Subject: Small flying camera for beginners

Hello,

We sell low-priced gadgets online, and we need a mini camera quadcopter with propeller guards. Our buyers are beginners who fly in living rooms and sheltered gardens. We expect to sell 200,000 a year. It is a cheap product, and cost matters at every step.

Ready to fly, it should fit within 180 x 160 x 70 mm and weigh no more than 120 g. It runs on 3.7 V. We have budgeted 24 W in a steady hover, for 0.09 hours (5.4 minutes) on a charge. Owners will carry spares, so the battery must change by hand without tools. It should charge off the aircraft from a 5 V USB-C lead within 90 minutes.

The pilot must be able to turn the camera in flight from level to straight down, in half a second or less. Indoors the aircraft should hold its place over the floor by itself. It works with our existing 2.4 GHz remote, which has two camera keys, and sends its picture to a phone by Wi-Fi.

We want a friendly face with two lit eyes, which also signal pairing and a low battery.

Beginners crash. It must survive a fall of 1 m onto a wooden floor, and a blocked propeller must stop the motors. Our repair desk must be able to change a propeller or a worn motor with small hand tools.

We are a plastics moulder with a hand assembly line. The line has screwdrivers and simple fixtures, and every slide in a mould has to earn its cost.

Please send us a proposal.

Regards,
Product manager

**Design reasoning**

**What the hover asks for**

I plan for 107 g: frame and guards 23, shell and covers 17, motors 20, propellers 2, electronics 7, camera and face 9, battery 29. Each rotor then carries 27 g, plus about 5% lost to the struts beneath it.

The hover budget is 24 W x 0.09 h = 2.16 Wh. A 0.7 Ah cell holds 3.7 x 0.7 = 2.59 Wh, so a flight uses 83% of it. The other cases are full throttle, a blocked rotor, and a fall of 1 m, which brings 0.107 x 9.81 x 1 = 1 J.

**Four rotors inside 180 mm**

Large propellers save power, because ideal hover power is inversely proportional to diameter. A 46 mm propeller would need 55/46, or 20% more, than a 55 mm one. At 65 mm, ducts and front spacing each grow by 10 mm and the width reaches 183 mm. I take 55 mm.

The ducts are 66.4 mm across and 10.5 mm deep, and the blades turn within that depth. The front rotors stand 97 mm apart, the rear ones 75 mm. Equal spacing at 75 mm would leave 8.6 mm between the front ducts, and the camera head is 19.4 mm wide. With the wide front, the lens face sits 12.6 mm behind the ducts' foremost edges, out of the way of walls.

The battery lies above the deck and the flight board below it. A battery under the deck would block the floor camera that holds position.

**Motors and propellers**

Brushless motors last longer, but each needs a three-phase controller. At this price I choose 8.5 x 20 mm coreless brushed motors with direct drive, each switched by one MOSFET.

I estimate 52 g and 2.5 mN m for a propeller at 33,000 rpm. Hovering at 24,200 rpm gives 52 x (24.2/33)² x 4 x 0.95 = 106 g for 1.35 mN m, against a lasting 1.4 mN m. Full throttle on a full cell, at 30,600 rpm, gives 170 g for 2.15 mN m, against a peak of 3. The bearings are the motor's own.

The controller limits each motor to 4.35 A and stops all four when one stays there for 0.3 s. Four at that limit, with the electronics, draw 18.1 A. The cell is rated 35 x 0.7 = 24.5 A and its protection 20 A.

**One frame carries everything**

Ducts, struts, pods and deck are one PP moulding. PP is light and bends before it breaks. Separate ducts would add joints just where crashes load them.

Each motor presses into a slotted land of 8.41 mm bore, and a cap snaps over it. Its leads lie in an open channel in the wide strut. The pods are the feet, and a 1.4 mm hole in each lets a pin push out a worn motor. All this releases in a straight pull, with no slide.

**Guards that come off**

Four separate cages would mean four mouldings to fit. I join front and rear into one PP guard per side, with six pegs and a hook whose sloped barb lets go when pulled. Spokes are 1.3 mm thick to leave the air free, and the ring stands almost 9 mm above the blades.

**Turning the camera**

A servo directly on the tilt axis is simplest, but only 7.8 mm remains between the head and the frame on each side, and the servo is 11.6 mm long along its shaft. So it lies on the shell's floor above. An acetal pinion of 26 teeth drives a sector of a 38-tooth wheel, moulded on the head.

Ninety degrees of tilt takes 90 x 38/26 = 132 degrees of the servo's 180. Its 12 mN m stall torque becomes 17.5 at the head, against about 3 of friction. Two greased O-rings, squeezed by 15%, damp the play. The head turns in two barrels that slide onto tracks in the frame, and a screwed bracket locks them.

**A battery that leaves by the tail**

A fixed cell would ground the aircraft at every charge. The cell therefore has its own ABS case, with charger board and USB-C socket, and slides out rearwards. Buttons on two moulded spring arms catch in windows in the shell's flanks. Ramps under the roof and rails on the deck lead the case to a two-pole 25 A connector. The case snaps together without screws.

**Shell and face**

The shell and covers are ABS, 1 mm thick, which is stiffer than PP and holds its shape along the seams. A separate front cover opens the way to the servo and to the pegs of the eye panel. Slides in the shell's mould form the latch windows, which saves separate catches.

The eyes are arcs of white PC, lit by two LEDs behind a smoked PC panel. The panel's two pegs are headed with a hot tip and hold panel, light guide and board together.

**Bought parts and wiring**

I buy the motors, cell, servo, camera, Wi-Fi module with floor camera, connectors, switch, O-rings and 14 thread-forming screws: ten of 6 mm and four of 18 mm. Motors, servo and eyes plug into the flight board. The camera's flat cable has a slack loop for the tilt.

**Assembly and repair**

1. Press in the motors, lay their leads, snap on the caps and press on the propellers.
2. Stake the face into the shell and screw the shell down.
3. Slide in the camera with its barrels and screw on the bracket.
4. Clip in the servo with the head level, then screw on the front cover from below.
5. Fit flight board, plugs, video module and belly cover.
6. Press on the guards and slide in the battery.

A propeller change needs only the guard off. A motor change also needs the propeller and the cap off and the belly cover's four screws out, to reach the plug.

**Check against the brief**

- Size: met, 163 x 143 x 59 mm.
- Mass: met as drawn, 107 g by the budget above; to be added up again with the closer guards and the new motors.
- Propeller guards: missed. Ducts and cages keep walls off the blades, but not fingers. The spacing and stiffness of the bars, and the thrust that they and a grille below take, have still to be worked out.
- Hover power: missed by my estimate, and to be tested. Four motors at 2.1 A and 70% duty take 5.9 A; with the electronics I expect 6.3 A, or about 25 W at the 3.9 V that a full cell gives under this load, slightly over the budget. I need a motor that loses less in its winding and has more lasting torque, perhaps heavier and dearer, and must work the hover out again with the closer guards described below.
- Hover time of 0.09 h: to be tested; it needs 83% of the cell at 24 W, and 87% at 25 W.
- Battery change without tools: to be tested. Nothing in it needs a tool; I estimate 3.4 N to free each catch, rising to 9 N as the arm bends fully.
- Charging: to be tested. 0.7 Ah / 0.75 A = 56 minutes, plus the tapering end of the charge.
- Tilt: 0 to 90 degrees is met between moulded stops. At 360 degrees a second it takes 0.25 s; to be tested with the greased rings.
- Holding position, remote and phone link: parts provided, to be tested.
- Sheltered gardens: not shown; flight in light wind is to be tested.
- Lit eyes with signals: two LEDs and their own switch on the flight board are provided; the blinking is software, to be tested.
- Fall of 1 m: to be tested.
- Blocked propeller: provided for by current sensing, to be tested. Below 4.35 x 0.43 = 1.9 V at the motor, a blocked rotor doesn't reach the limit, so the controller needs a lower one at low throttle.
- Repair with hand tools: access is provided; the forces to pull a propeller and push out a motor are to be tested.
- Hand assembly: open. Besides screwdrivers and fixtures it takes a hot tip for the face, solvent cement for the camera's shells and a soldering iron for the cell's leads. I have to ask whether your line can take these on.
- Cost: not costed. Parts, moulds and assembly must be priced for 200,000 a year before release, and so must each slide: the shell's for latch and eye windows, the battery case's for clip windows and grips, and the camera rear shell's for its teeth.

Four weak spots remain. Hovering takes 1.35 of the motors' lasting 1.4 mN m, which leaves almost nothing in hand for added weight. Thrust falls to an estimated 147 g at 3.7 V, 1.37 times the weight, so a tired cell climbs gently. The cages are slender: about 2 N on a ring may press it onto the blades, and then the current limit has to act. The ducts are open below between the struts, and the cages leave 14 mm between ring and rim, so fingers can reach the blades from below and from above. The cages must get closer bars, too stiff for a gripping hand to bend onto the blades, and the ducts a grille below; a child-sized test finger must then reach no blade. Both cost weight and thrust.

The model that follows still has the open cages and ducts and the present motors. I hold back its release until the blades are out of reach and a motor is found that carries the added weight within 24 W and 120 g.

design.py (build123d, millimetres) builds the pieces and their assembly, and ends with product, the parts list, where each made piece names the folder of its shop programs. Its other words: bodies: what moves as one, the first standing still; joins: how the copies of a body hold; joints: a tree, each at 0 in the pose drawn; after: joints that move first; holds_by: the pair that keeps a setting, or hand, or load; stops: copies that meet at the end of a range; couples: gears, screws, belts and cables; followers: pushed along until they touch; cables: drawn only; order: each copy with the way it comes from, and how far; show: about six seconds of the product at work; set: formed after fitting; comes_out: pulls right out; limbs: a latch, tab or flap that bends as part of its piece; yearly: how many are made in a year; spec: the ratings, loads, sizes and flows of such a product; drives: what moves each axis; balances: it walks, flies, swims or balances. Part 1 of 3:

FILE: design.py
"""V8 ducted mini camera quadcopter. The nose points to -y, the aircraft's left is +x, and it stands on its four motor pods."""

import functools
import math

from build123d import *


WALL = 1.0  # shells and covers
DRAFT, RIB_DRAFT = 1.0, 0.6
BASE = (Align.CENTER, Align.CENTER, Align.MIN)
HUNG = (Align.CENTER, Align.CENTER, Align.MAX)
SIDES = (1, -1)

# Thread-forming screws 1.7 x 6, and four of 1.7 x 18 for the front cover and the shell
SCREW_D, SCREW_L, COVER_SCREW_L, SCREW_HEAD_D, SCREW_HEAD_H = 1.7, 6, 18, 3.2, 1.4
PILOT_D, PILOT_DEPTH, DEEP_PILOT, CLEAR_D, BOSS_D, DRIVER_D = 1.4, 6, 11, 2.1, 3.7, 4
STAKE_D, STAKE_HOLE, STAKE_HEAD_D, STAKE_HEAD_H = 1.4, 1.55, 2.3, 0.5  # pegs that are headed with a hot tip

# Rotor axes of the left side
FRONT, REAR = (48.5, -38), (37.5, 39)

# Ducts: (radius, height) along the bell mouth inside and the flare outside
DUCT_Z, DECK_Z, DECK_T = 23.5, 34, 1.1
BELL = [(27.5, DUCT_Z), (30.4, 28.3), (31.9, DECK_Z)]
FLARE = [(28.6, DUCT_Z), (31, 27.4), (33.2, 31.6)]
DUCT_R, CREASE_Z = FLARE[-1]
BAND_Z, DUCT_TOP_R = 33.4, 32.8
LIP = [(28.7, DUCT_Z), (29, 32.4), (29.3, 33.5), (30.2, DECK_Z)]  # the broad lip of the front ducts, beside the body
LIP_SHIFT, LIP_ANGLE, LIP_WALL = 5, 165, 1.1
NOTCH_SHIFTS = (4.6, 5.9, 7.4)  # how far the notch between two ducts lies inboard of their centre line, at each point of FLARE
NOTCH_BLEND = 0.25
DECK_FRONT, SPINE_END, SPINE_HALF, BELLY_END = -32.4, 50, 15, 28
CHEEK_X, CHEEK_Y, CHEEK_Z = 17.5, -50.3, 26

# The pod and its motor
MOTOR_D, MOTOR_L, SHAFT_D, SHAFT_L, MOTOR_NOSE_D = 8.5, 20, 1.0, 5, 3.0
MOTOR_TOP = 25.4
POD_R, POD_Z, POD_FLOOR, POD_BORE, POD_LAND = 5.3, 2.6, 0.9, 8.41, 2.4  # the slotted land grips the motor, and above it the bore has draft
CRUSH_R, CRUSH_ANGLES, CRUSH_TOP = 0.42, (45, 135, 225, 315), 23.6  # ribs in the bore keep the motor upright
FOOT_R, SOLE_R, LEDGE_R = 2.6, 1.3, 3.6
PUSH_OUT_D = 1.4  # a pin through the foot pushes a worn motor out
POD_SLOT_W, POD_SLOT_Z, POD_SLOT_ANGLES = 1.3, 10.5, (90, 180, 270)
GROOVE_W, GROOVE_R = 1.7, 5.2  # the leads' way up the pod
ARM_ANGLES, STRUT_ANGLES = {FRONT: 122, REAR: 240}, (120, 240)  # the wide strut, and the two thin ones from it
ARM_W, ARM_CHANNEL, ARM_FLOOR, ARM_RISE, STRUT_W, STRUT_H, STRUT_RISE = 4.6, 2.5, 0.9, 8, 1.4, 3.2, 12
STRUT_FLARE_AT, STRUT_FLARE_W, STRUT_FLARE_R = 25.2, 4.4, 3  # the thin struts spread into the duct's wall
ARM_RIB, ARM_RIB_T = (31.5, 36), 1.1  # ties the wide strut's root to the deck: its reach below and above
LEAD_EXIT, LEAD_EXIT_H, LEAD_ANGLE, LEAD_NOTCH_W = (24.4, 26.4), 0.9, 9, 2.6  # the leads leave over the strut's side and pass under the duct's wall
NUB_AT, NUB_L, NUB_H, NUB_OUT = 21.5, 2.2, 1.8, 0.5

# Motor cap
CAP_T, CAP_R, CAP_BORE_R, CAP_SKIRT_Z, CAP_ARM_END = 1.0, 6.3, 5.42, 22.3, 28
LOOP_L, LOOP_BAR, LOOP_T, LOOP_PLAY, CAP_EDGE = 5, 1.0, 0.95, 0.2, 0.4

# Propeller, 55 mm, three blades
HUB_Z, HUB_TOP, HUB_R, HUB_TOP_R, DIMPLE_D, DIMPLE_DEPTH = 27, 32.6, 3.1, 2.6, 1.6, 1.2
HUB_BORE, HUB_GRIP = 1.06, 0.91  # a blind bore seats on the end of the 1 mm shaft, and three flats in it grip
BLADES, BLADE_Z, BLADE_MID, CAMBER, BLADE_EDGE = 3, 29.9, -2.4, 0.012, 0.2
BLADE = [(0.5, 24, -4.4, 1.8, 1.0), (9, 21, -7.6, 1.8, 0.9), (18, 15, -6.6, 2, 0.8), (29, 10, -2.4, 2.3, 0.7)]  # (radius, blade angle, y of both edges, thickness)
LEADING_EDGE = [(1.2, -2.2), (4.5, -5.3), (10, -7.1), (17, -6.2), (23.2, -3.9), (26.7, -1.5), (27.4, 0.3), (26, 1.6)]
TRAILING_EDGE = [(26, 1.6), (20, 1.6), (10, 1.1), (1.2, 1.4)]
PROP_ANGLES = (-45, 12, 2, 50)

# Guards
RIM_R, RIM_W, RIM_H = 32, 1.5, 1.7
CAGE_Z, DOME_R, RING_R, RING_D, SPOKE_D = 42, 96, 16.4, 1.5, 1.3
STAR_L, STAR_W, STAR_FILLET = 6, 1.4, 1.5
SPOKES = {FRONT: (-132, -47, 44, 108), REAR: (-92, -46, 47, 128)}  # the last two end on posts
SHORT_SPOKE = {FRONT: 168, REAR: 199}
KNEE_R, KNEE_D, POST_R, POST_D = 31.6, 1.8, 31.1, 2.1
BLEND_L, BLEND_T, CROSSING_R = 3.6, 1, 1.6  # spokes and posts blend into the rim, and the spokes into the ring
BLEND_SIDES = {FRONT: {SPOKES[FRONT][0]: [1], SPOKES[FRONT][3]: [-1]}, REAR: {SPOKES[REAR][3]: [-1]}}  # where the rim ends or turns away
BUMP_ANGLES, BUMP_Z = {FRONT: -41, REAR: -78}, 27
PEG_D, PEG_L, PEG_HOLE, PEG_BOSS_D = 1.2, 3, 1.11, 3.1  # round pegs in hexagon holes, whose flats grip them
HOOK = (25.3, -1.6)  # the point at the rim's bend
HOOK_W, HOOK_T, HOOK_BARB, HOOK_Z, HOOK_NOSE = 1.8, 0.9, 0.5, 28.6, 2.2  # hooks the guard under the deck, and lets go when it is pulled

# Body: (y, half width on the deck, half width at the roof, roof height)
BODY = [(-54, 19.6, 13.3, 58.8), (-42, 21.0, 15.0, 59.1), (-28, 22.5, 16.4, 59.2), (-12, 22.4, 17.1, 58.8), (8, 20.5, 16.8, 57.7), (28, 18.8, 15.9, 56.2), (47, 17.9, 15.2, 54.7)]
SHOULDER_R, NOSE_R, NOSE_Y, NOSE_RAKE, TAIL_Y = 3, 2.2, -52.5, 3, 45
CHIN_Z, CHIN_T = 44.8, 1.2
FLOOR_Z = CHIN_Z + CHIN_T
FLANK = [(-56, CHIN_Z), (-50.5, CHIN_Z), (-45.3, 42), (-42.3, DECK_Z), (TAIL_Y, DECK_Z), (TAIL_Y - 0.6, 45), (TAIL_Y - 3, 62), (-56, 62)]  # the shell from the side
SEAM = [(-15.3, 63), (-15.3, 57.4), (-6.8, 41.8), (-28.6, 36.3), (-45.8, 45.4), (-51.6, 63)]  # the front cover from the side
FLANK_R, SEAM_R, SEAM_GAP = 2.5, 2, 0.2
FLOOR_HALF, FLOOR_END, TIE_T, TIE_SPREAD = 13, -28, 1.1, 3  # the floor under the front cover
FRONT_SCREW, REAR_SCREW, DOWEL = (10.7, -26.6), (13, -2), (18, FLOOR_END - TIE_T / 2)
PILLAR_D, PILLAR_TOP, ROOF_BOSS_D = 4.2, FLOOR_Z, 3.4  # a pillar of the frame meets a boss that hangs from the roof
GUSSET = [(20.1, DECK_Z), (19.7, 36), (14.5, 42)]  # backs the pillar and the shell's flank: x and z
GATE_POST, GATE_POST_D = (REAR_SCREW[0] + 3, REAR_SCREW[1]), 2.2  # on the gusset; the frame's gate leaves its scar here, clear of the battery's way
COVER_RIB_Y, COVER_RIB_T = (FRONT_SCREW[1], -40), 0.9  # carry a hand's grip on the cover's flanks
LATCH = [(24.4, 51.3), (31.6, 51.3), (32.4, 44), (25, 44)]  # the window in each flank

# Eyes
EYE_Z, EYE_X, EYE_R, EYE_W, EYE_GAP, EYE_TURN = 52, 7.4, 2.6, 1.0, 110, 20
PANEL_BASE = (18.2, 14, FLOOR_Z, 57.1, 2.6)  # half widths below and above, lower and upper edge, corner radius
PANEL_SIDE = (17.2, 13.5, *PANEL_BASE[2:])  # where it lies flush with the flanks
PANEL_KNEE = (16.7, 13.4, FLOOR_Z + 0.1, 57, 2.5)
PANEL_FACE = (13.0, 12.5, 47.7, 56.4, 1.2)
SEAT_PLANE, KNEE_PLANE, FACE_PLANE = (-50.5, -11), (-52.3, 2), (-53.9, 12)  # y at the eyes' height, and rake
PANEL_T = 1.2
LAMP_WALL_Y, LAMP_WALL_T, LAMP_WALL_HALF, LAMP_WALL_TOP = -47.5, 2.2, 4.2, 56
EYE_POST_X, EYE_POST_D = 2.1, 2.6
EYE_POSTS = [(s * EYE_POST_X, EYE_Z) for s in SIDES]
GATE_RELIEF, GATE_RELIEF_Y = (3.6, 2), -49.7
EYE_ROOM = (15.4, 12.6, FLOOR_Z, 56.2, 1.2)  # behind the panel
EYE_BOARD, GUIDE, GUIDE_Y = (22, 8, 0.8), (22, 6.8, 1.1), -50.5
EYE_LEAD = (9.6, 2.3)  # the two wires enter the eye board so far from its middle

# Camera head, built about its pivot
PIVOT = (0, -43.3, 30.5)
HEAD_HALF, HEAD_R, HEAD_CORNER = 9.7, 9.3, 2.5
FACE_Y, FACE_W, FACE_H, LENS_UP = -15.3, 17.8, 15.8, 0.9
BEZEL_W, BEZEL_H, BEZEL_DEPTH, LENS_D = 13.6, 11.2, 0.9, 5.6
MODULE_W, MODULE_T = 8.5, 4.5  # camera module
TRUNNION_D, TRUNNION_X, RING_SEAT_D, RING_CORD, TRUNNION_END = 4.4, 12.9, 3, 1, 14.5  # seat for an O-ring 3 x 1
TRUNNION_SEAT_D = TRUNNION_D + 0.1
STOP_Z, STOP_R, STOP_W, STOP_X, STOP_RIB = 3.7, 5.85, 3, 12, 1.2
HEAD_PEGS, HEAD_PEG_D = [(7, 6.6), (-7, -5.8)], 1.4
FLEX_W, FLEX_TAIL_W, FLEX_NOTCH_TOP = 6, 12.5, 2.4  # the flat cable and its end of 24 ways at 0.5 pitch; it is laid into a notch that is open at the shells' joint
BARREL_X, BARREL_L, BARREL_R, BARREL_BORE, BARREL_BACK, BARREL_WALL = 10, 7.2, 7.3, 4.7, 10.3, 1.15
LUG_Y, LUG_Z, LUG_R, LUG_L = -2, 7.9, 1.7, 5.3
TONGUE_END, KEY_T, KEY_HALF = 14.3, 1.4, 3.4
TRACK_H, TRACK_OUT, TRACK_AHEAD, TRACK_BEHIND = 2, 1.3, 4.3, 9.9  # each barrel slides onto a track on its cheek; its ends from the pivot
GROOVE_FLOOR = CHEEK_X - TRACK_OUT - 0.1 - BARREL_X
TRACK_RIBS, TRACK_RIB_R, TRACK_GRIP = (-2.6, 8.6), 0.5, 0.09  # crush ribs in the groove pinch the track: from the pivot
TONGUE_HALF = DECK_Z - DECK_T - PIVOT[2]
BRACKET_SCREW, BRACKET_WALL_Y, BRACKET_END, EAR_X, EAR_Y = (6.6, -28.8), -33.75, -26.7, 17.3, -50.8
WIRE_SLOT = (8, -23)  # the leads' way through the deck, and the warm air's: width and rear end

# Tilt drive: a servo on the shell's floor turns a pinion, which meshes with teeth on the back of the head
GEAR_M, PRESSURE_ANGLE, BACKLASH, PINION_TEETH, SECTOR_TEETH = 0.6, 20, 0.12, 26, 38
GEAR_X, PINION_W, SECTOR_W, SECTOR_SPAN = -6.2, 3, 2.4, (-10, 1)  # the sector's first and last tooth, counted from the one in mesh
PINION_WEB, PINION_HUB_D, PINION_RIM = 1.2, 5.4, 1.3
SERVO, SERVO_COLLAR, SERVO_SHAFT_D, SERVO_FLATS, SERVO_GRIP = (13.5, 6.2, 11.6), 1.2, 3, 2.2, 0.06
GEAR_CENTRES = GEAR_M * (PINION_TEETH + SECTOR_TEETH) / 2
SERVO_X, SERVO_Z = GEAR_X + PINION_W / 2 + 0.2 + SERVO_COLLAR, FLOOR_Z + SERVO[1] / 2
MESH_ANGLE = math.degrees(math.asin((SERVO_Z - PIVOT[2]) / GEAR_CENTRES))
SERVO_Y = PIVOT[1] + GEAR_CENTRES * math.cos(math.radians(MESH_ANGLE))
SECTOR_REACH = PIVOT[1] + GEAR_M * (SECTOR_TEETH / 2 + 1) + 0.4  # deck and bracket keep behind this
SERVO_CLIP_T, LID_CLIP_T, CLIP_W, CLIP_BARB, CLIP_NOSE, CLIP_WINDOW, CLIP_WINDOW_W = 1.2, 0.95, 4, 0.45, 1.4, 1.4, 5  # clips hold the servo and the battery's lid
CLIP_PLAY, SERVO_WEDGE = 0.15, 0.27  # room under a barb's tip; the servo's barbs slope down from there and wedge it onto the floor

# Flight board, video module, power button and belly
BOARD, BOARD_Y, BOARD_TOP = (35, 37, 1.0), -4, 28.2
BOARD_HOLES, BOARD_HOLE_D, BOARD_CORNER = (29, 31), 2, 2
ANTENNA_PAD = (-4.8, 12.9)
BOARD_Z = BOARD_TOP - BOARD[2]
SOCKET_Y, MOTOR_PITCH = {FRONT: -10.6, REAR: 4.2}, 2
MOTOR_SOCKET, SERVO_SOCKET, EYE_SOCKET = (8, 7.7, 2), (5, 4.3, 2.9), (4, 4.3, 2.9)  # Molex Pico-Lock 2 poles, JST SH 3 and 2 poles: width, depth, height
SOCKET_X, NOSE_SOCKET_Y, SERVO_SOCKET_X, EYE_SOCKET_X, PLUG_OUT = 17, -21.7, 7.4, -7.2, 1.5
BELLY_SCREWS = [(15.6, -25.2), (8.4, 19.5)]
BELLY_HALF = (35.5, 29.5)  # how far the cover reaches between the ducts, ahead of the notch and behind it
TUB, TUB_Z, TUB_SLOPE = (23, 42), 19.7, 35
SWITCH_Y, SWITCH_W, SWITCH_H, SWITCH_BODY_H, SWITCH_TRAVEL = 8.5, 6, 5, 3.5, 0.25
BUTTON_D, BUTTON_FLANGE_D, BUTTON_PLAY = 6.5, 8.2, 0.3  # it lies flush; the play keeps it from holding the switch pressed
BARO, BARO_PAD, PAD_CORNER = (14, -3.2), (6, 6, 3), 1  # the barometer, 0.95 high, squeezes its pad by 32 %
BARO_SEAT = BOARD_Z - BARO_PAD[2]
VIDEO, VIDEO_Y, VIDEO_RESTS = (17, 24, 0.8), -7, (-12, 2.5)
VIDEO_SOCKET, HEADER_PITCH, HEADER_PIN, HEADER_H = (6.8, 3, 2.2), 1.27, 0.4, 1  # 2 x 5 poles
VIDEO_Z = BOARD_Z - VIDEO_SOCKET[2] - HEADER_H - VIDEO[2]
SHIELD, SHIELD_Y, FLEX_SOCKET = (13, 11, 1.8), -8.7, (FLEX_TAIL_W + 4, 4, 1.2)
FLOW_Y, FLOW_W, FLOW_LENS_D = 0.8, 6, 4.4  # the module's downward camera
VENTS, VENT_PITCH, VENT = 5, 2.7, (1.4, 13)  # under the module's shield

CASE_HALF, CASE_NOSE, CASE_TOP, CASE_EDGE, LID_Z = 10.5, -14, 52, 1.2, DECK_Z + 0.05
CASE_Z = LID_Z + WALL
RAIL_X, RAIL_T, RAIL_KNEE, RAIL_END = 5, 0.9, -7, 12  # two ramps under the roof bring the battery's nose down
GUIDE_RAIL_H, GUIDE_RAIL_PLAY = 2.5, 0.15  # two rails on the deck centre it
LID_HALF, LID_STEP, LID_WAIST, LID_TONGUE_H, TAIL_T = 16.4, 0.9, 14, 3.5, 1.4
LID_CLIPS, LID_CLIP_Z = (-5, 39), 39.6
PULL_X, PULL_T, PULL_END, PULL_TOP, PULL_BEAD = 7.8, 1.5, 49.5, 43, 0.7  # two fins on the tail to pull it out by
SPRING_X, SPRING_ROOT_T, SPRING_TIP_T, SPRING_ROOT, SPRING_POST = 14.55, 2.65, 0.95, 4, 2.6  # x of the outer face
BUTTON_OUT, BUTTON_BEVEL, BUTTON_RAMP_Y, BUTTON_RAMP, GRIP_Y = 0.75, 0.9, 27.3, 32, (26.7, 28.8)  # kept low, so that a fingertip frees the catch
LATCH_PLAY, CATCH_OUT = 0.2, 0.15  # behind each catch; it is square through the whole flank, and frees at 3.4 N
LATCH_SWING = 6.4  # degrees that a spring bends until its button passes the body's tail
CELL, CELL_END, CELL_Y = (18, 55, 10), 5, 15.5  # with its protection board, which is taped to the thin end
CELL_PAD, CELL_PADS = (14, 12, 6), (1, 29)  # the cell lies on two pads and squeezes them by 31 %
CHARGER, CHARGER_Z, CHARGER_PEGS, CHARGER_PEG_D = (16, 56.2, 0.8), CASE_Z + 1, [(6, -6.6), (-6, 5.6)], 1.68  # the board brings its USB-C socket out to the tail's face, where a plug seats fully
SMALL_CORNER, PEG_HOLE_D = 1, 1.6  # of the charger board and the eye board
CELL_LEAD, THERMISTOR_LEAD = (6.1, -10.3), (-6.1, -7.4)  # where the cell's wires enter the charger board
CHARGER_TOP = CHARGER_Z + CHARGER[2]
PLUG_W, PLUG_H, PLUG_L, SOCKET_L, PIN_D, PIN_PITCH, PIN_L = 8.6, 3.8, 4, 5.5, 2, 4, 4  # two keyed poles at 4 pitch
PLUG_Y, PIN_Z = CASE_NOSE - 0.05, CHARGER_TOP + PLUG_H / 2
USB_W, USB_H, LAMP_X, LAMP_H = 9.4, 3.6, 6.3, 1.5  # opening for a USB-C socket, and for a charge lamp on each side of it


def polar(centre, radius, angle):
    return centre[0] + radius * math.cos(math.radians(angle)), centre[1] + radius * math.sin(math.radians(angle))


def both(*points):
    """Each point of the left side and its twin on the right."""
    return [(s * p[0], *p[1:]) for p in points for s in SIDES]


def notch(shift, radius):
    """Centre and radius of the circle that touches circles of that radius round both left rotors, lying inboard of them by shift."""
    front, rear = Vector(*FRONT), Vector(*REAR)
    centre = (front + rear) / 2 + Vector(0, 0, 1).cross(rear - front).normalized() * shift
    return (centre.X, centre.Y), (centre - front).length - radius


def strut_z(radius):
    """The underside of the struts, which rise from the pod to the duct."""
    return DUCT_Z - (BELL[0][0] - radius) * math.tan(math.radians(STRUT_RISE))


def arm_z(radius):
    """The underside of the wide strut, which stays deep out to its root."""
    return strut_z(POD_R) + (radius - POD_R) * math.tan(math.radians(ARM_RISE))


def dome_z(radius):
    return CAGE_Z - DOME_R + math.sqrt(DOME_R**2 - radius**2)


def across(points, x0, x1, radius=0, inset=0):
    """An outline in y and z, drawn out from x0 to x1."""
    with BuildPart() as prism:
        with BuildSketch(Plane.YZ.offset(x0)) as outline:
            with BuildLine():
                Polyline(*points, close=True)
            make_face()
            if radius:
                fillet(outline.vertices(), radius)
            if inset:
                offset(amount=-inset)
        extrude(amount=x1 - x0, dir=(1, 0, 0))
    return prism.part


def block(x0, x1, y0, y1, z0, z1, draft=0):
    """A block with these sides at z0; with draft it narrows on its way to z1, with negative draft it widens."""
    (x0, x1), (y0, y1), height = sorted((x0, x1)), sorted((y0, y1)), abs(z1 - z0)
    lean = height * math.tan(math.radians(draft))
    foot = Plane((x0, y1, z0), x_dir=(1, 0, 0), z_dir=(0, -1, 0)) if z1 > z0 else Plane((x0, y0, z0), x_dir=(1, 0, 0), z_dir=(0, 1, 0))
    return Solid.make_wedge(x1 - x0, height, y1 - y0, lean, lean, x1 - x0 - lean, y1 - y0 - lean, foot)


def along_y(points, y):
    """Places at (x, z) on a plane across the aircraft, with their z toward the nose."""
    return [Location((x, y, z), (90, 0, 0)) for x, z in points]


def peg(diameter, length, lead=0.3):
    """A pin that hangs from z = 0, with a lead-in."""
    with BuildPart() as pin:
        Cylinder(diameter / 2, length, align=HUNG)
        chamfer(pin.edges().sort_by(Axis.Z)[0], lead)
    return pin.part


def stake(grip, headed):
    """A peg that hangs from z = 0 through so much grip: with its head, or as moulded, with the length that makes the head."""
    with BuildPart() as pin:
        if headed:
            Cylinder(STAKE_D / 2, grip, align=HUNG)
            with Locations((0, 0, -grip)):
                Cylinder(STAKE_HEAD_D / 2, STAKE_HEAD_H, align=HUNG)
        else:
            add(peg(STAKE_D, grip + STAKE_HEAD_H * (STAKE_HEAD_D / STAKE_D) ** 2 + 0.1))
    return pin.part


def boss(length, diameter=BOSS_D):
    """A screw boss that stands on z = 0 and widens toward its root."""
    with BuildPart() as post:
        Cone(diameter / 2, diameter / 2 + length * math.tan(math.radians(DRAFT)), length, align=BASE)
    return post.part


def clip(catch, thickness, wedge=0):
    """A snap arm that stands on z = 0 behind x = 0; at that height its barb looks to +x, and the barb's root lies lower by wedge."""
    with BuildPart() as arm:
        with BuildSketch(Plane.XZ):
            Polygon((-thickness - 0.1, 0), (-0.05, 0), (0, catch - wedge), (CLIP_BARB, catch), (CLIP_BARB, catch + 0.4), (-0.3, catch + CLIP_NOSE), (-thickness, catch + CLIP_NOSE), align=None)
        extrude(amount=CLIP_W, both=True)
        add(block(-2, 2, -CLIP_W / 2, CLIP_W / 2, 0, catch + CLIP_NOSE, RIB_DRAFT), mode=Mode.INTERSECT)
    return arm.part


def clip_window(thickness):
    """The opening in the plate under a clip's barb, through which the mould reaches it."""
    return block(-0.05, CLIP_WINDOW, -CLIP_WINDOW_W / 2, CLIP_WINDOW_W / 2, -thickness, 0)


def pilot(depth=PILOT_DEPTH):
    """The hole for a screw that comes from below z = 0, with its lead-in."""
    with BuildPart() as hole:
        Cone(PILOT_D / 2, PILOT_D / 2 - depth * math.tan(math.radians(RIB_DRAFT)), depth, align=BASE)
        Cone(PILOT_D / 2 + 0.3, PILOT_D / 2 - 0.1, 0.4, align=BASE)
    return hole.part


# ---------------------------------------------------------------- frame

POSTS = [polar(c, POST_R, a) for c in (FRONT, REAR) for a in SPOKES[c][2:]]
BUMPS = [polar(c, KNEE_R, BUMP_ANGLES[c]) for c in (FRONT, REAR)]
GUARD_PEGS = [*POSTS, *BUMPS]
LIP_CENTRE = polar(FRONT, -LIP_SHIFT, LIP_ANGLE)
PODS = [Location((s * c[0], c[1], 0), 90 + s * (ARM_ANGLES[c] - 90)) for c, s in ((FRONT, 1), (FRONT, -1), (REAR, -1), (REAR, 1))]
BOARD_SCREWS = both(*[(BOARD_HOLES[0] / 2, BOARD_Y + s * BOARD_HOLES[1] / 2) for s in SIDES])


def duct_outside():
    with BuildPart() as duct:
        with BuildSketch(Plane.XZ):
            with BuildLine():
                ThreePointArc(*FLARE)
                Polyline(FLARE[-1], (DUCT_R, BAND_Z), (DUCT_TOP_R, DECK_Z), (0, DECK_Z), (0, DUCT_Z), FLARE[0])
            make_face()
        revolve(axis=Axis.Z)
    return duct.part


def airway(centre, grow=0):
    """The room inside a left duct."""
    bell = [(r + grow, z) for r, z in BELL]
    lip = [(r + grow + LIP_SHIFT, z) for r, z in LIP]
    with BuildPart() as lipped:
        with BuildSketch(Plane.XZ):
            with BuildLine():
                ThreePointArc(*lip[1:])
                Polyline(lip[-1], (0, DECK_Z), (0, DUCT_Z), lip[0], lip[1])
            make_face()
        revolve(axis=Axis.Z)
    with BuildPart() as air:
        with BuildSketch(Plane.XZ):
            with BuildLine():
                ThreePointArc(*bell)
                Polyline(bell[-1], (0, DECK_Z), (0, DUCT_Z), bell[0])
            make_face()
        revolve(axis=Axis.Z)
        if centre == FRONT:
            with Locations(polar((0, 0), -LIP_SHIFT, LIP_ANGLE)):
                add(lipped.part, mode=Mode.INTERSECT)
    return Pos(*centre) * air.part


def notch_room():
    """The notch between the two left ducts; its wall runs on from their flares."""
    circles = [(*notch(shift, r - NOTCH_BLEND), z) for shift, (r, z) in zip(NOTCH_SHIFTS, FLARE)]
    with BuildPart() as room:
        for centre, radius, z in circles:
            with BuildSketch(Plane.XY.offset(z)):
                with Locations(centre):
                    Circle(radius)
        loft()
        centre, radius, z = circles[-1]
        with Locations((*centre, z)):
            Cylinder(radius, DECK_Z - z, align=BASE)
    return room.part


def web_outline(end):
    """The left half of the web between the ducts, from the nose to y = end."""
    waist = notch(NOTCH_SHIFTS[1] + 0.3, 0)[0]
    return [(0, DECK_FRONT), (FRONT[0] - 15, DECK_FRONT), FRONT, waist, REAR, (REAR[0] - 15, end), (0, end)]


def bump():
    """Swells the duct's flare round an outer peg of the guard."""
    with BuildPart() as swell:
        Cone(PEG_BOSS_D / 2 - 0.2, PEG_BOSS_D / 2 - 0.1, CREASE_Z + 0.5 - BUMP_Z, align=BASE)
        fillet(swell.edges().sort_by(Axis.Z)[0], 0.9)
    return swell.part


def pod_room(grow=0):
    """What the motor and its leads take up in a pod, and the hollow of its foot."""
    floor, seat = POD_Z + POD_FLOOR - grow, MOTOR_TOP - MOTOR_L
    with BuildPart() as room:
        with BuildSketch(Plane.XZ):
            with BuildLine():
                hollow, bore = FOOT_R - WALL + grow, POD_BORE / 2 + grow
                Polyline((0, 0), (PUSH_OUT_D / 2 + grow, 0), (PUSH_OUT_D / 2 + 0.05 + grow, WALL), (hollow, floor), (LEDGE_R - 0.1 + grow, floor), (LEDGE_R + grow, seat - grow), (bore, seat - grow),
                         (bore, seat + POD_LAND), (bore + 0.19, MOTOR_TOP - 0.5), (bore + 0.32, MOTOR_TOP), (0, MOTOR_TOP), close=True)
            make_face()
        revolve(axis=Axis.Z)
        add(block(1, GROOVE_R + grow, -GROOVE_W / 2 - grow, GROOVE_W / 2 + grow, floor, MOTOR_TOP, -RIB_DRAFT))
    return room.part


def pod_slots():
    """Slots that split the foot of a pod into springy fingers."""
    with BuildPart() as slots:
        with Locations(*[Location((0, 0, 0), angle) for angle in POD_SLOT_ANGLES]):
            add(block(LEDGE_R + 0.2, POD_R + 1, -POD_SLOT_W / 2, POD_SLOT_W / 2, POD_SLOT_Z, 0, -3))
    return slots.part


def nub():
    """A catch on a face that looks to +x, with a ramp on top."""
    with BuildPart() as catch:
        with BuildSketch(Plane.XZ):
            Polygon((-0.5, 0), (NUB_OUT, 0), (NUB_OUT, 0.7), (-0.3, NUB_H), (-0.5, NUB_H), align=None)
        extrude(amount=NUB_L / 2, both=True)
    return catch.part


def strut_side(height):
    """A strut from the side, up to that height above its underside."""
    throat, root = BELL[0][0], POD_R - 0.9
    return [(root, strut_z(root)), (throat, DUCT_Z), (throat + 0.6, DUCT_Z), (throat + 0.6 + height * 0.6, DUCT_Z + height), (throat, DUCT_Z + height), (root, strut_z(root) + height)]


def thin_strut():
    """Points to +x, and flares where it meets the duct."""
    with BuildPart() as strut:
        with BuildSketch(Plane.XZ):
            Polygon(*strut_side(STRUT_H), align=None)
        extrude(amount=STRUT_FLARE_W, both=True)
        with BuildSketch():
            with BuildLine():
                start, end = (STRUT_FLARE_AT, STRUT_W / 2), (BELL[0][0] + 0.3, STRUT_FLARE_W / 2)
                Polyline((0, 0), (0, STRUT_W / 2), start)
                RadiusArc(start, end, -STRUT_FLARE_R)
                Polyline(end, (DUCT_R, STRUT_FLARE_W / 2), (DUCT_R, 0))
                mirror(about=Plane.XZ)
            make_face()
        extrude(amount=DECK_Z, dir=(0, 0, 1), mode=Mode.INTERSECT)
    return strut.part


def arm_channel():
    """The leads' channel in the wide strut and their way out over its side. It is open above, so they are laid in with their plug on."""
    with BuildPart() as channel:
        add(block(POD_R - 2, LEAD_EXIT[1], -ARM_CHANNEL / 2, ARM_CHANNEL / 2, strut_z(0), MOTOR_TOP, -RIB_DRAFT))
        with BuildSketch(Plane.XZ):
            Polygon(*[(r, arm_z(r) + ARM_FLOOR) for r in (0, 30)], (30, MOTOR_TOP), (0, MOTOR_TOP), align=None)
        extrude(amount=ARM_W, both=True, mode=Mode.INTERSECT)
        add(block(*LEAD_EXIT, 0, ARM_W / 2 + 0.1, MOTOR_TOP - LEAD_EXIT_H, MOTOR_TOP, -RIB_DRAFT))
    return channel.part


def pod():
    """A motor pod with its three struts; the wide one points to +x."""
    waist = strut_z(POD_R) + 0.5
    with BuildPart() as part:
        add(block(POD_R - 2, BELL[0][0] + 1.9, -ARM_W / 2, ARM_W / 2, strut_z(0), MOTOR_TOP, RIB_DRAFT))
        with BuildSketch(Plane.XZ):
            Polygon(*[(r, arm_z(r)) for r in (POD_R - 0.9, BELL[0][0] - 0.2)], (BELL[0][0] + 0.3, DUCT_Z), *strut_side(9)[2:], align=None)
        extrude(amount=ARM_W, both=True, mode=Mode.INTERSECT)
        with Locations(*[Location((0, 0, 0), angle) for angle in STRUT_ANGLES]):
            add(thin_strut())
        with BuildSketch(Plane.XZ):
            with BuildLine():
                Polyline((FOOT_R, POD_Z), (POD_R - 0.8, POD_Z), (POD_R - 0.15, POD_Z + 0.8), (POD_R + 0.05, waist), (POD_R - 0.03, MOTOR_TOP), (0, MOTOR_TOP), (0, 0), (SOLE_R, 0))
                RadiusArc((SOLE_R, 0), (FOOT_R, POD_Z), -FOOT_R - 0.6)
            make_face()
        revolve(axis=Axis.Z)
        add(block(POD_R - 2, GROOVE_R + 1.2, -GROOVE_W / 2 - 1.1, GROOVE_W / 2 + 1.1, waist + 0.4, POD_Z, RIB_DRAFT))  # rib over the leads' groove
        with Locations(Location((-POD_R - 0.2, 0, strut_z(POD_R)), 180), *[Location((NUB_AT, s * (ARM_W / 2 - 0.05), arm_z(NUB_AT)), s * 90) for s in SIDES]):
            add(nub())
        add(pod_room(), mode=Mode.SUBTRACT)
        with Locations(*[(*polar((0, 0), POD_BORE / 2 + 0.01 + CRUSH_R, angle), CRUSH_TOP) for angle in CRUSH_ANGLES]):
            Cylinder(CRUSH_R, CRUSH_TOP - MOTOR_TOP + MOTOR_L - POD_LAND, align=HUNG)
            Cone(CRUSH_R, CRUSH_R - 0.3, 1, align=BASE)
        add(pod_slots(), mode=Mode.SUBTRACT)
        add(arm_channel(), mode=Mode.SUBTRACT)
    return part.part


def lead_notch():
    """Where the leads of a pod pass under the wall of its duct; the belly cover closes it."""
    with BuildPart() as way:
        with Locations(Location((0, 0, 0), LEAD_ANGLE)):
            add(block(BELL[0][0] - 0.7, BELL[0][0] + 3.4, -LEAD_NOTCH_W / 2, LEAD_NOTCH_W / 2, DUCT_Z - 1, MOTOR_TOP, 4))
    return way.part


def track():
    """Carries a camera barrel; its nose is the lead-in and the stop."""
    nose, end, half = PIVOT[1] - TRACK_AHEAD, PIVOT[1] + TRACK_BEHIND, TRACK_H / 2
    side = [(nose, 0.5 - half), (nose + 0.8, -half), (end, -half), (end, half), (nose + 0.8, half), (nose, half - 0.5)]
    return across([(y, PIVOT[2] + z) for y, z in side], CHEEK_X - TRACK_OUT, CHEEK_X + 0.5)


def hook_slot(grow=0):
    """The guard's hook bends outboard in it until its barb is through."""
    return Pos(*HOOK) * block(-0.05 - grow, HOOK_T + HOOK_BARB + 0.1 + grow, -HOOK_W / 2 - 0.1 - grow, HOOK_W / 2 + 0.1 + grow, HOOK_Z, DECK_Z, -RIB_DRAFT)


def arm_rib():
    """Stands behind the duct's wall, in line with a wide strut."""
    with BuildPart() as rib:
        add(block(BELL[0][0], ARM_RIB[1], -ARM_RIB_T / 2, ARM_RIB_T / 2, DUCT_Z, DECK_Z, -RIB_DRAFT))
        with BuildSketch(Plane.XZ):
            Polygon((0, DUCT_Z), (ARM_RIB[0], DUCT_Z), (ARM_RIB[1], DECK_Z), (0, DECK_Z), align=None)
        extrude(amount=ARM_W, both=True, mode=Mode.INTERSECT)
    return rib.part


def pillar():
    """Carries the shell's rear screw; its gusset backs the flank, and its rail guides the battery."""
    x, y = REAR_SCREW
    with BuildPart() as post:
        add(block(x, GUSSET[0][0] + 1, y - WALL / 2, y + WALL / 2, DECK_Z, PILLAR_TOP, RIB_DRAFT))
        with BuildSketch(Plane.XZ):
            Polygon((x, DECK_Z), *GUSSET, (x, GUSSET[-1][1]), align=None)
        extrude(amount=10, both=True, mode=Mode.INTERSECT)
        add(block(CASE_HALF + GUIDE_RAIL_PLAY, CASE_HALF + GUIDE_RAIL_PLAY + WALL, CASE_NOSE, y, DECK_Z, DECK_Z + GUIDE_RAIL_H, DRAFT))
        with Locations(Location((x, y, PILLAR_TOP), (180, 0, 0))):
            add(boss(PILLAR_TOP - DECK_Z, PILLAR_D))
        with Locations(Location((*GATE_POST, PILLAR_TOP), (180, 0, 0))):
            add(boss(PILLAR_TOP - DECK_Z, GATE_POST_D))
        with Locations((x, y, DECK_Z)):
            Cone(CLEAR_D / 2, CLEAR_D / 2 + 0.12, PILLAR_TOP - DECK_Z, align=BASE, mode=Mode.SUBTRACT)
    return post.part


def make_frame():
    under = DECK_Z - DECK_T
    with BuildPart() as web:
        with BuildSketch(Plane.XY.offset(DUCT_Z)):
            Polygon(*web_outline(SPINE_END - 0.6), align=None)
        extrude(amount=DECK_Z - DUCT_Z)
        add(notch_room(), mode=Mode.SUBTRACT)
    with BuildPart() as bay:  # the room for the flight board
        with BuildSketch(Plane.XY.offset(under)):
            Polygon(*web_outline(SPINE_END), align=None)
        extrude(amount=DUCT_Z - under)
        centre, radius = notch(NOTCH_SHIFTS[0], FLARE[0][0] - NOTCH_BLEND - WALL)
        with Locations((*centre, DUCT_Z)):
            Cone(radius, radius + 0.2, under - DUCT_Z, align=BASE, mode=Mode.SUBTRACT)
        with BuildPart(mode=Mode.SUBTRACT):  # the front duct, cored out behind its broad lip
            with Locations((*LIP_CENTRE, DUCT_Z)):
                Cone(LIP[1][0] + LIP_SHIFT + LIP_WALL - 0.2, LIP[1][0] + LIP_SHIFT + LIP_WALL, DECK_Z - DUCT_Z, align=BASE)
            with Locations(FRONT):
                add(duct_outside(), mode=Mode.INTERSECT)
        with Locations(REAR):
            add(duct_outside(), mode=Mode.SUBTRACT)
        with Locations(PODS[0], PODS[3]):
            add(arm_rib(), mode=Mode.SUBTRACT)
    with BuildPart() as half:
        add(web.part)
        with Locations(FRONT, REAR):
            add(duct_outside())
        add(bay.part, mode=Mode.SUBTRACT)
        with Locations(*[Location((*p, BUMP_Z), BUMP_ANGLES[c] + 180) for p, c in zip(BUMPS, (FRONT, REAR))]):
            add(bump())
        for y in (BELLY_END, SPINE_END):  # cross walls of the spine
            add(across([(y - WALL, DUCT_Z), (y, DUCT_Z), (y + 0.15, under), (y + 0.15, DECK_Z), (y - WALL - 0.15, DECK_Z), (y - WALL - 0.15, under)], 0, SPINE_HALF))
        # cheek beside the camera barrel
        add(block(0, CHEEK_X + 2, CHEEK_Y, DECK_FRONT, under, DECK_Z))
        add(across([(CHEEK_Y + 0.2, CHEEK_Z), (DECK_FRONT - 0.2, CHEEK_Z), (DECK_FRONT, under), (CHEEK_Y, under)], CHEEK_X, CHEEK_X + 6))
        with BuildSketch(Plane.XZ.offset(-DECK_FRONT)):
            Polygon((0, DUCT_Z), (CHEEK_X + 0.2, DUCT_Z), (CHEEK_X, PIVOT[2]), (CHEEK_X, DECK_Z), (0, DECK_Z), align=None)
        extrude(amount=25, mode=Mode.SUBTRACT)
        add(track())
        for centre in (FRONT, REAR):
            with BuildPart(mode=Mode.SUBTRACT):
                add(airway(centre))
                with Locations(*[(x, y, DUCT_Z) for x, y in POSTS + BUMPS]):
                    Cone(PEG_BOSS_D / 2 + 0.2, PEG_BOSS_D / 2 - 0.1, DECK_Z - DUCT_Z, align=BASE, mode=Mode.SUBTRACT)
        with Locations(HOOK):  # sleeve for the guard's hook
            add(block(-WALL - 0.05, 2.2, -HOOK_W / 2 - WALL, HOOK_W / 2 + WALL, HOOK_Z, under, -RIB_DRAFT))
        add(hook_slot(), mode=Mode.SUBTRACT)
        with BuildSketch(Plane.XY.offset(DECK_Z)):
            with Locations(*GUARD_PEGS):
                RegularPolygon(PEG_HOLE / 2, 6, major_radius=False)
        extrude(amount=-PEG_L - 0.4, mode=Mode.SUBTRACT)
        with Locations(PODS[0], PODS[3]):
            add(pod())
            add(lead_notch(), mode=Mode.SUBTRACT)
        add(pillar())
        # bosses and holes under the deck
        seats = [(*p, BOARD_TOP, DECK_Z) for p in BOARD_SCREWS if p[0] > 0] + [(*p, DUCT_Z, DUCT_Z + 8) for p in BELLY_SCREWS] + [(*BRACKET_SCREW, CHEEK_Z, under + 0.2)]
        for x, y, z, end in seats:
            with Locations((x, y, z)):
                add(boss(under - z))
                add(pilot(end - z), mode=Mode.SUBTRACT)
        with BuildSketch(Plane.XY.offset(under)):
            with Locations(FRONT_SCREW, REAR_SCREW):
                Circle(CLEAR_D / 2)
            with Locations(DOWEL):
                SlotOverall(PEG_D + 0.5, PEG_D + 0.1)
            with Locations((BARREL_X - 0.3, PIVOT[1] + TONGUE_END + 0.3)):  # the barrel's key slides in here
                Rectangle(GROOVE_FLOOR + 0.6, TONGUE_END - BARREL_BACK, align=(Align.MIN, Align.MAX))
            with Locations((0, WIRE_SLOT[1] - 6)):
                RectangleRounded(WIRE_SLOT[0], 12, 1.5)
            with Locations((0, SECTOR_REACH)):
                Rectangle(2 * BARREL_X, 3, align=(Align.CENTER, Align.MAX))
            with Locations((0, PLUG_Y - PLUG_L / 2)):  # the battery plug stands in this window, which backs it both ways
                Rectangle(PLUG_W + 0.3, PLUG_L + 0.3)
                Rectangle(PIN_PITCH + PIN_D + 0.4, PLUG_L / 2 + PIN_L + 0.3, align=(Align.CENTER, Align.MIN))
        extrude(amount=DECK_T, mode=Mode.SUBTRACT)
    with BuildPart() as frame:
        add(half.part)
        mirror(about=Plane.YZ)
    return frame.part


def snap_loop(catch):
    """A loop that hangs from the cap, flat on x = 0, and hooks under a catch at that height."""
    with BuildPart() as loop:
        add(block(0, LOOP_T, -LOOP_L / 2, LOOP_L / 2, MOTOR_TOP + CAP_T - CAP_EDGE, catch - LOOP_PLAY - LOOP_BAR, RIB_DRAFT))
        fillet(loop.edges().filter_by(Axis.X).group_by(Axis.Z)[0], 0.5)
    return loop.part


def loop_window(catch):
    return block(-0.1, 2, -NUB_L / 2 - 0.15, NUB_L / 2 + 0.15, catch - LOOP_PLAY, MOTOR_TOP + CAP_T, -3)


LOOPS = [(Location((-CAP_BORE_R - 0.1, 0, 0), 180), strut_z(POD_R)), *[(Location((NUB_AT, s * (ARM_W / 2 + 0.02), 0), s * 90), arm_z(NUB_AT)) for s in SIDES]]


def make_motor_cap():
    top, edge, eye = MOTOR_TOP + CAP_T, ARM_W / 2 + 0.4, MOTOR_NOSE_D / 2 + 0.05  # the eye centres the motor's nose
    with BuildPart() as cap:
        with BuildSketch(Plane.XZ):
            Polygon((CAP_BORE_R + 0.25, CAP_SKIRT_Z), (CAP_R, CAP_SKIRT_Z), (CAP_R + 0.07, top - CAP_EDGE), (CAP_R - CAP_EDGE, top), (eye, top),
                    (eye, MOTOR_TOP + 0.25), (eye + 0.25, MOTOR_TOP), (CAP_BORE_R - 0.07, MOTOR_TOP), (CAP_BORE_R, CAP_SKIRT_Z + 0.4), align=None)
        revolve(axis=Axis.Z)
        add(block(0, CAP_R + 1, -ARM_W / 2 - 0.3, ARM_W / 2 + 0.3, CAP_SKIRT_Z, MOTOR_TOP, 3), mode=Mode.SUBTRACT)  # notch over the wide strut
        add(block(CAP_BORE_R - 1, CAP_ARM_END, -edge, edge, MOTOR_TOP, top))  # lid of the leads' channel
        for place, catch in LOOPS:
            with Locations(place):
                add(snap_loop(catch))
                add(loop_window(catch), mode=Mode.SUBTRACT)
    return cap.part


# ---------------------------------------------------------------- guards and propellers


def rim_blend(side, top):
    """Runs from a spoke's end on +x down into the rim, to one side."""
    foot = DECK_Z + RIM_H - 0.4
    with BuildPart() as blend:
        with BuildSketch(Plane.YZ.offset(RIM_R - RIM_W / 2 + 0.1)):
            with BuildLine():
                RadiusArc((side * 0.3, top), (side * BLEND_L, foot), -side * BLEND_L)
                Polyline((side * BLEND_L, foot), (side * BLEND_L, foot - 0.6), (0, foot - 0.6), (0, top), (side * 0.3, top))
            make_face()
        extrude(amount=BLEND_T, dir=(1, 0, 0))
    return blend.part


def crossing(through):
    """The webs between the ring and a spoke on +x, which runs on through it or ends there."""
    reach, slope = SPOKE_D / 2 + CROSSING_R, math.degrees(math.asin(RING_R / DOME_R))
    with BuildPart() as web:
        with BuildSketch(Location((RING_R, 0, dome_z(RING_R)), (0, slope, 0))) as cross:
            Rectangle(RING_D / 2, 2 * reach)
            with Locations((-reach, 0)):
                Rectangle(reach * (2 if through else 1), SPOKE_D / 2, align=(Align.MIN, Align.CENTER))
            fillet([v for v in cross.vertices() if math.hypot(v.X, v.Y) < RING_D], CROSSING_R)
        extrude(amount=0.4, dir=(0, 0, 1), both=True)
    return web.part


def cage(centre):
    """The domed cage over one left rotor, about its own axis."""
    pivot = (0, 0, CAGE_Z - DOME_R)
    ends = [(a, KNEE_R, KNEE_D) for a in SPOKES[centre][:2]] + [(a, POST_R, POST_D) for a in SPOKES[centre][2:]]
    with BuildPart() as part:
        with Locations((0, 0, dome_z(RING_R))):
            Torus(RING_R, RING_D / 2, rotation=(0, 0, 20))
        for angle, reach, _ in ends + [(SHORT_SPOKE[centre], RING_R, 0)]:
            with BuildLine() as path:
                ThreePointArc(*[(*polar((0, 0), r, angle), dome_z(r)) for r in (STAR_L - 1.5, reach / 2, reach)])
            with BuildSketch(Plane(path.line @ 0, x_dir=(Vector(pivot) - path.line @ 0), z_dir=path.line % 0)):
                Circle(SPOKE_D / 2)
            sweep(path=path.line)
        with BuildSketch(Plane.XY.offset(CAGE_Z - 0.15)) as star:
            for angle in (*SPOKES[centre], SHORT_SPOKE[centre]):
                Rectangle(STAR_L, STAR_W, align=(Align.MIN, Align.CENTER), rotation=angle)
            fillet([v for v in star.vertices() if math.hypot(v.X, v.Y) < STAR_L / 2], STAR_FILLET)
        extrude(amount=RING_D / 2 + 0.05, both=True)
        for angle, reach, diameter in ends:
            with BuildPart() as post:
                with Locations((*polar((0, 0), reach, angle), DECK_Z)):
                    Cylinder(diameter / 2, dome_z(reach) + SPOKE_D / 2 + 0.45 - DECK_Z, align=BASE)
                fillet(post.edges().sort_by(Axis.Z)[-1], 0.6)
        for angle, reach, _ in ends:
            with Locations(Location((0, 0, 0), angle)):
                add(crossing(True))
                for side in BLEND_SIDES[centre].get(angle, SIDES):
                    add(rim_blend(side, dome_z(reach) + SPOKE_D / 2))
        with Locations(Location((0, 0, 0), SHORT_SPOKE[centre])):
            add(crossing(False))
    return part.part


def guard_hook():
    """Hangs from the point of the rim, with a barb that looks inboard and slopes at 45 degrees on top."""
    catch, tip = HOOK_Z - 0.05, HOOK_Z - HOOK_NOSE
    with BuildPart() as hook:
        with BuildSketch(Plane.XZ):
            Polygon((0.05, DECK_Z), (-0.02, catch), (-HOOK_BARB, catch - HOOK_BARB), (-HOOK_BARB, catch - HOOK_BARB - 0.4), (0.15, tip), (HOOK_T - 0.05, tip), (HOOK_T + 0.1, DECK_Z), align=None)
        extrude(amount=HOOK_W, both=True)
        add(block(-2, 2, -HOOK_W / 2, HOOK_W / 2, DECK_Z, tip, RIB_DRAFT), mode=Mode.INTERSECT)
    return hook.part

@functools.cache
def guard():
    centre, radius = notch(NOTCH_SHIFTS[-1], RIM_R)
    meets = [math.degrees(math.atan2(centre[1] - c[1], centre[0] - c[0])) for c in (FRONT, REAR)]
    with BuildPart() as part:
        with BuildLine(Plane.XY.offset(DECK_Z + RIM_H / 2)) as path:
            ThreePointArc(*[polar(FRONT, RIM_R, a) for a in (SPOKES[FRONT][0], 0, meets[0])])
            ThreePointArc(polar(FRONT, RIM_R, meets[0]), polar(centre, radius, 180), polar(REAR, RIM_R, meets[1]))
            ThreePointArc(*[polar(REAR, RIM_R, a) for a in (meets[1], 0, SPOKES[REAR][-1])])
        wire = path.wire()
        with BuildSketch(Plane(wire @ 0, x_dir=(0, 0, 1), z_dir=wire % 0)):
            RectangleRounded(RIM_H, RIM_W, 0.5)
        sweep(path=wire)
        for c in (FRONT, REAR):
            with Locations(c):
                add(cage(c))
        with BuildSketch(Plane.XY.offset(DECK_Z)):  # the point at the bend, and pads over the outer pegs
            x, y = HOOK
            Polygon((x + 0.05, y + HOOK_W / 2), (x + 0.05, y - HOOK_W / 2), (x + 3.3, y - 2.4), (x + 2.7, y), (x + 3.1, y + 3.2), align=None)
            with Locations(*BUMPS):
                Circle(KNEE_D / 2)
        extrude(amount=RIM_H - 0.25)
        with Locations(*[(x, y, DECK_Z) for x, y in GUARD_PEGS]):
            add(peg(PEG_D, PEG_L))
        with Locations(HOOK):
            add(guard_hook())
    return part.part


def make_guard_left():
    with BuildPart() as left:
        add(guard())
    return left.part


def make_guard_right():
    with BuildPart() as right:
        add(guard())
        mirror(about=Plane.YZ, mode=Mode.REPLACE)
    return right.part


def camber_line(angle, front, back):
    """Three points of a blade's middle surface, in y and z."""
    return [(y, BLADE_Z - (y - BLADE_MID) * math.tan(math.radians(angle)) - CAMBER * (y - BLADE_MID) ** 2) for y in (front, (front + back) / 2, back)]


def blade_foil():
    """The twisted aerofoil that a blade is cut from: it thins toward both edges."""
    with BuildPart() as foil:
        for radius, angle, front, back, thickness in BLADE:
            upper, lower = [[(y, z + s * t / 2) for (y, z), t in zip(camber_line(angle, front, back), (BLADE_EDGE, thickness, BLADE_EDGE))] for s in SIDES]
            with BuildSketch(Plane.YZ.offset(radius)):
                with BuildLine():
                    ThreePointArc(*upper)
                    ThreePointArc(*lower)
                    Line(upper[0], lower[0])
                    Line(upper[-1], lower[-1])
                make_face()
        loft()
    return foil.part


@functools.cache
def propeller():
    """Turns clockwise, seen from above."""
    with BuildPart() as blade:
        with BuildSketch(Plane.XY.offset(HUB_Z)):
            with BuildLine():
                Spline(*LEADING_EDGE)
                Spline(*TRAILING_EDGE)
                Line(TRAILING_EDGE[-1], LEADING_EDGE[0])
            make_face()
        extrude(amount=HUB_TOP - HUB_Z, dir=(0, 0, 1))
        add(blade_foil(), mode=Mode.INTERSECT)
    with BuildPart() as prop:
        with PolarLocations(0, BLADES):
            add(blade.part)
        with BuildSketch(Plane.XZ):
            dimple = HUB_TOP - DIMPLE_DEPTH
            Polygon((HUB_BORE / 2 + 0.3, HUB_Z), (HUB_R - 0.4, HUB_Z), (HUB_R, BLADE_Z - 2.2), (HUB_R, BLADE_Z + 1), (HUB_TOP_R + 0.2, HUB_TOP - 0.3), (HUB_TOP_R - 0.1, HUB_TOP),
                    (DIMPLE_D / 2, HUB_TOP), (DIMPLE_D / 2 - 0.1, dimple), (0, dimple), (0, HUB_Z + 0.45), (HUB_GRIP / 2 - 0.1, HUB_Z + 0.45), align=None)
        revolve(axis=Axis.Z)
        with BuildSketch(Plane.XY.offset(HUB_Z)):
            Circle(HUB_BORE / 2)
            RegularPolygon(HUB_GRIP / 2, BLADES, major_radius=False, mode=Mode.INTERSECT)
        extrude(amount=MOTOR_TOP + SHAFT_L - HUB_Z, mode=Mode.SUBTRACT)
    return prop.part


def make_propeller_cw():
    with BuildPart() as cw:
        add(propeller())
    return cw.part


def make_propeller_ccw():
    with BuildPart() as ccw:
        add(propeller())
        mirror(about=Plane.XZ, mode=Mode.REPLACE)
    return ccw.part


# ---------------------------------------------------------------- body


def body_section(row, inset, foot):
    """The outline across the body at one row, inset from the skin, from the roof down to z = foot."""
    _, low, high, roof = row
    lean = (low - high) / (roof - DECK_Z)
    half = lambda z: low - lean * (z - DECK_Z) - inset * math.hypot(1, lean)
    with BuildSketch() as section:
        Polygon((-half(foot), foot), (half(foot), foot), (half(roof - inset), roof - inset), (-half(roof - inset), roof - inset), align=None)
        fillet(section.vertices().group_by(Axis.Y)[-1], SHOULDER_R - inset)
    return section.sketch


def nose_plane(inset=0):
    return Plane((0, NOSE_Y + inset, CHIN_Z), x_dir=(1, 0, 0), z_dir=(0, math.cos(math.radians(NOSE_RAKE)), -math.sin(math.radians(NOSE_RAKE))))


@functools.cache
def body(inset=0):
    """The body's skin, or the room that lies inset within it."""
    with BuildPart() as skin:
        loft([Plane.XZ.offset(-row[0]) * body_section(row, inset, DECK_Z - 1 - inset) for row in BODY])
        split(bisect_by=nose_plane(inset * 1.2))
        if not inset:
            nose = skin.faces().filter_by(GeomType.PLANE).sort_by(Axis.Y)[0]
            fillet(nose.edges().sort_by(Axis.Z)[1:], NOSE_R)
    return skin.part


def eye_outline(shape, inset=0):
    low, high, z0, z1, radius = shape
    lean = (low - high) / (z1 - z0)
    low, high = low - inset * (math.hypot(1, lean) + lean), high - inset * (math.hypot(1, lean) - lean)
    with BuildSketch() as outline:
        Polygon((-low, z0 + inset), (low, z0 + inset), (high, z1 - inset), (-high, z1 - inset), align=None)
        fillet(outline.vertices(), max(radius - inset, 0.4))
    return outline.sketch


def raked(y, rake, inset=0):
    """A plane across the nose that passes y at the eyes' height and leans back by rake, with heights as on the body."""
    up = Vector(0, math.sin(math.radians(rake)), math.cos(math.radians(rake)))
    return Plane(Vector(0, y + inset, EYE_Z) - up * EYE_Z, x_dir=(1, 0, 0), z_dir=Vector(1, 0, 0).cross(up))


def eye_window(reach=10):
    """The opening for the eye panel, and the room behind it for the eye board."""
    with BuildPart() as window:
        extrude(raked(*SEAT_PLANE) * eye_outline(PANEL_BASE, -0.1), amount=reach, dir=(0, -1, 0))
        extrude(Plane.XZ.offset(-LAMP_WALL_Y - LAMP_WALL_T + 0.3) * eye_outline(EYE_ROOM), amount=reach)
    return window.part


def latch_window(side):
    return across(LATCH, *sorted((side * SPRING_X, side * 26)), radius=0.9)


def cover_room(top=FLOOR_Z):
    """The opening that the front cover closes, down to the ridge of the floor and its ties."""
    with BuildPart() as room:
        add(across(SEAM, -30, 30, radius=SEAM_R))
        with BuildSketch(Plane.XZ):
            foot = FLOOR_HALF + TIE_SPREAD
            Polygon((-foot, DECK_Z), (foot, DECK_Z), (FLOOR_HALF, CHIN_Z), (FLOOR_HALF, top), (-FLOOR_HALF, top), (-FLOOR_HALF, CHIN_Z), align=None)
        extrude(amount=60, mode=Mode.SUBTRACT)
    return room.part


def flank():
    """The shell's outline from the side, drawn right across."""
    with BuildPart() as prism:
        with BuildSketch(Plane.YZ) as side:
            Polygon(*FLANK, align=None)
            fillet([v for v in side.vertices() if v.Y < CHIN_Z - 1 and (v.X > 0 or v.Y > DECK_Z)], FLANK_R)
        extrude(amount=60, both=True)
    return prism.part


SERVO_FRONT = SERVO_Y - SERVO[1] / 2
SERVO_CLIPS = [
    Location((SERVO_X + SERVO[2] - CLIP_W / 2, SERVO_FRONT - 0.03, FLOOR_Z), 90),  # stands aside of the hot tip that heads the eye panel's pegs
    Location((SERVO_X + SERVO[2] / 2 - 0.8, SERVO_FRONT + SERVO[0] + 0.03, FLOOR_Z), -90),
]


def pinion_slot():
    """The pinion reaches down through the floor, and can't leave its shaft there."""
    reach = GEAR_M * (PINION_TEETH / 2 + 1) - 0.1
    return block(GEAR_X - PINION_W / 2 - 0.3, GEAR_X + PINION_W / 2 + 0.3, SERVO_Y - reach, SERVO_Y + reach, CHIN_Z, FLOOR_Z)


def make_body_shell():
    roof = 60
    with BuildPart() as ribs:  # the battery's ramps and the rear screws' bosses, which stand free of the flanks
        for s in SIDES:
            add(block(s * (RAIL_X - RAIL_T / 2), s * (RAIL_X + RAIL_T / 2), CASE_NOSE, RAIL_END, CASE_TOP + 0.3, roof, -RIB_DRAFT))
        add(across([(RAIL_KNEE, CASE_TOP + 0.3), (RAIL_END + 1, CASE_TOP), (RAIL_END + 1, BODY[4][3])], -10, 10), mode=Mode.SUBTRACT)
        with Locations(*both((*REAR_SCREW, PILLAR_TOP))):
            add(boss(roof - PILLAR_TOP, ROOF_BOSS_D))
            add(pilot(DEEP_PILOT), mode=Mode.SUBTRACT)
        add(body(WALL / 2), mode=Mode.INTERSECT)
    with BuildPart() as ties:  # tie the floor to the skirts
        add(across([(FLOOR_END - TIE_T + 0.1, DECK_Z), (FLOOR_END - 0.1, DECK_Z), (FLOOR_END + 0.1, CHIN_Z), (FLOOR_END - TIE_T - 0.1, CHIN_Z)], FRONT_SCREW[0], 24))
        with Locations((*DOWEL, DECK_Z)):
            add(boss(CHIN_Z - DECK_Z, PEG_D + 0.4))
        mirror(about=Plane.YZ)
        add(block(-24, 24, NOSE_Y, SEAM[4][0], CHIN_Z, roof))  # the nose is solid round the eye window
        add(cover_room(), mode=Mode.SUBTRACT)
        add(body(WALL / 2), mode=Mode.INTERSECT)
    with BuildPart() as shell:
        add(body())
        add(body(WALL), mode=Mode.SUBTRACT)
        add(flank(), mode=Mode.INTERSECT)
        add(across(SEAM, -30, 30, radius=SEAM_R), mode=Mode.SUBTRACT)
        add(ribs.part)
        # floor and lamp wall under the front cover
        add(block(-FLOOR_HALF, FLOOR_HALF, NOSE_Y + 0.8, FRONT_SCREW[1] + 2.4, CHIN_Z, FLOOR_Z))
        add(ties.part)
        add(eye_window(), mode=Mode.SUBTRACT)
        with Locations((0, GATE_RELIEF_Y, CHIN_Z)):  # room for the eye panel's gate
            Box(*GATE_RELIEF, CHIN_T, align=BASE, mode=Mode.SUBTRACT)
        with BuildPart():
            back, half = LAMP_WALL_Y + LAMP_WALL_T, LAMP_WALL_HALF
            add(across([(LAMP_WALL_Y, FLOOR_Z), (back + 0.1, FLOOR_Z), (back - 0.1, LAMP_WALL_TOP), (LAMP_WALL_Y, LAMP_WALL_TOP)], -half, half))
            with BuildSketch(Plane.XZ.offset(-LAMP_WALL_Y)):
                Polygon((-half, FLOOR_Z), (half, FLOOR_Z), (half - 0.5, LAMP_WALL_TOP), (0.5 - half, LAMP_WALL_TOP), align=None)
                with Locations(*EYE_POSTS):
                    Circle(STAKE_HOLE / 2, mode=Mode.SUBTRACT)
            extrude(amount=-3, mode=Mode.INTERSECT)
        with Locations(*both((*FRONT_SCREW, DECK_Z))):
            add(boss(CHIN_Z - DECK_Z, CLEAR_D + 2))
            Cone(CLEAR_D / 2 + 0.1, CLEAR_D / 2 - 0.03, FLOOR_Z - DECK_Z, align=BASE, mode=Mode.SUBTRACT)
        with Locations(*both((*DOWEL, DECK_Z))):
            add(peg(PEG_D, DECK_T + 0.3))
        # the servo's seat: a clip at each end and a rib on each side
        add(pinion_slot(), mode=Mode.SUBTRACT)
        with Locations(*SERVO_CLIPS):
            add(clip(SERVO[1] + CLIP_PLAY, SERVO_CLIP_T, SERVO_WEDGE))
            add(clip_window(CHIN_T), mode=Mode.SUBTRACT)
        for x in (SERVO_X - 0.05 - WALL, SERVO_X + SERVO[2] + 0.05):
            add(block(x, x + WALL, SERVO_Y + 3.5, SERVO_Y + 7.5, FLOOR_Z, FLOOR_Z + 2.5, RIB_DRAFT))
        for s in SIDES:
            add(latch_window(s), mode=Mode.SUBTRACT)
    return shell.part
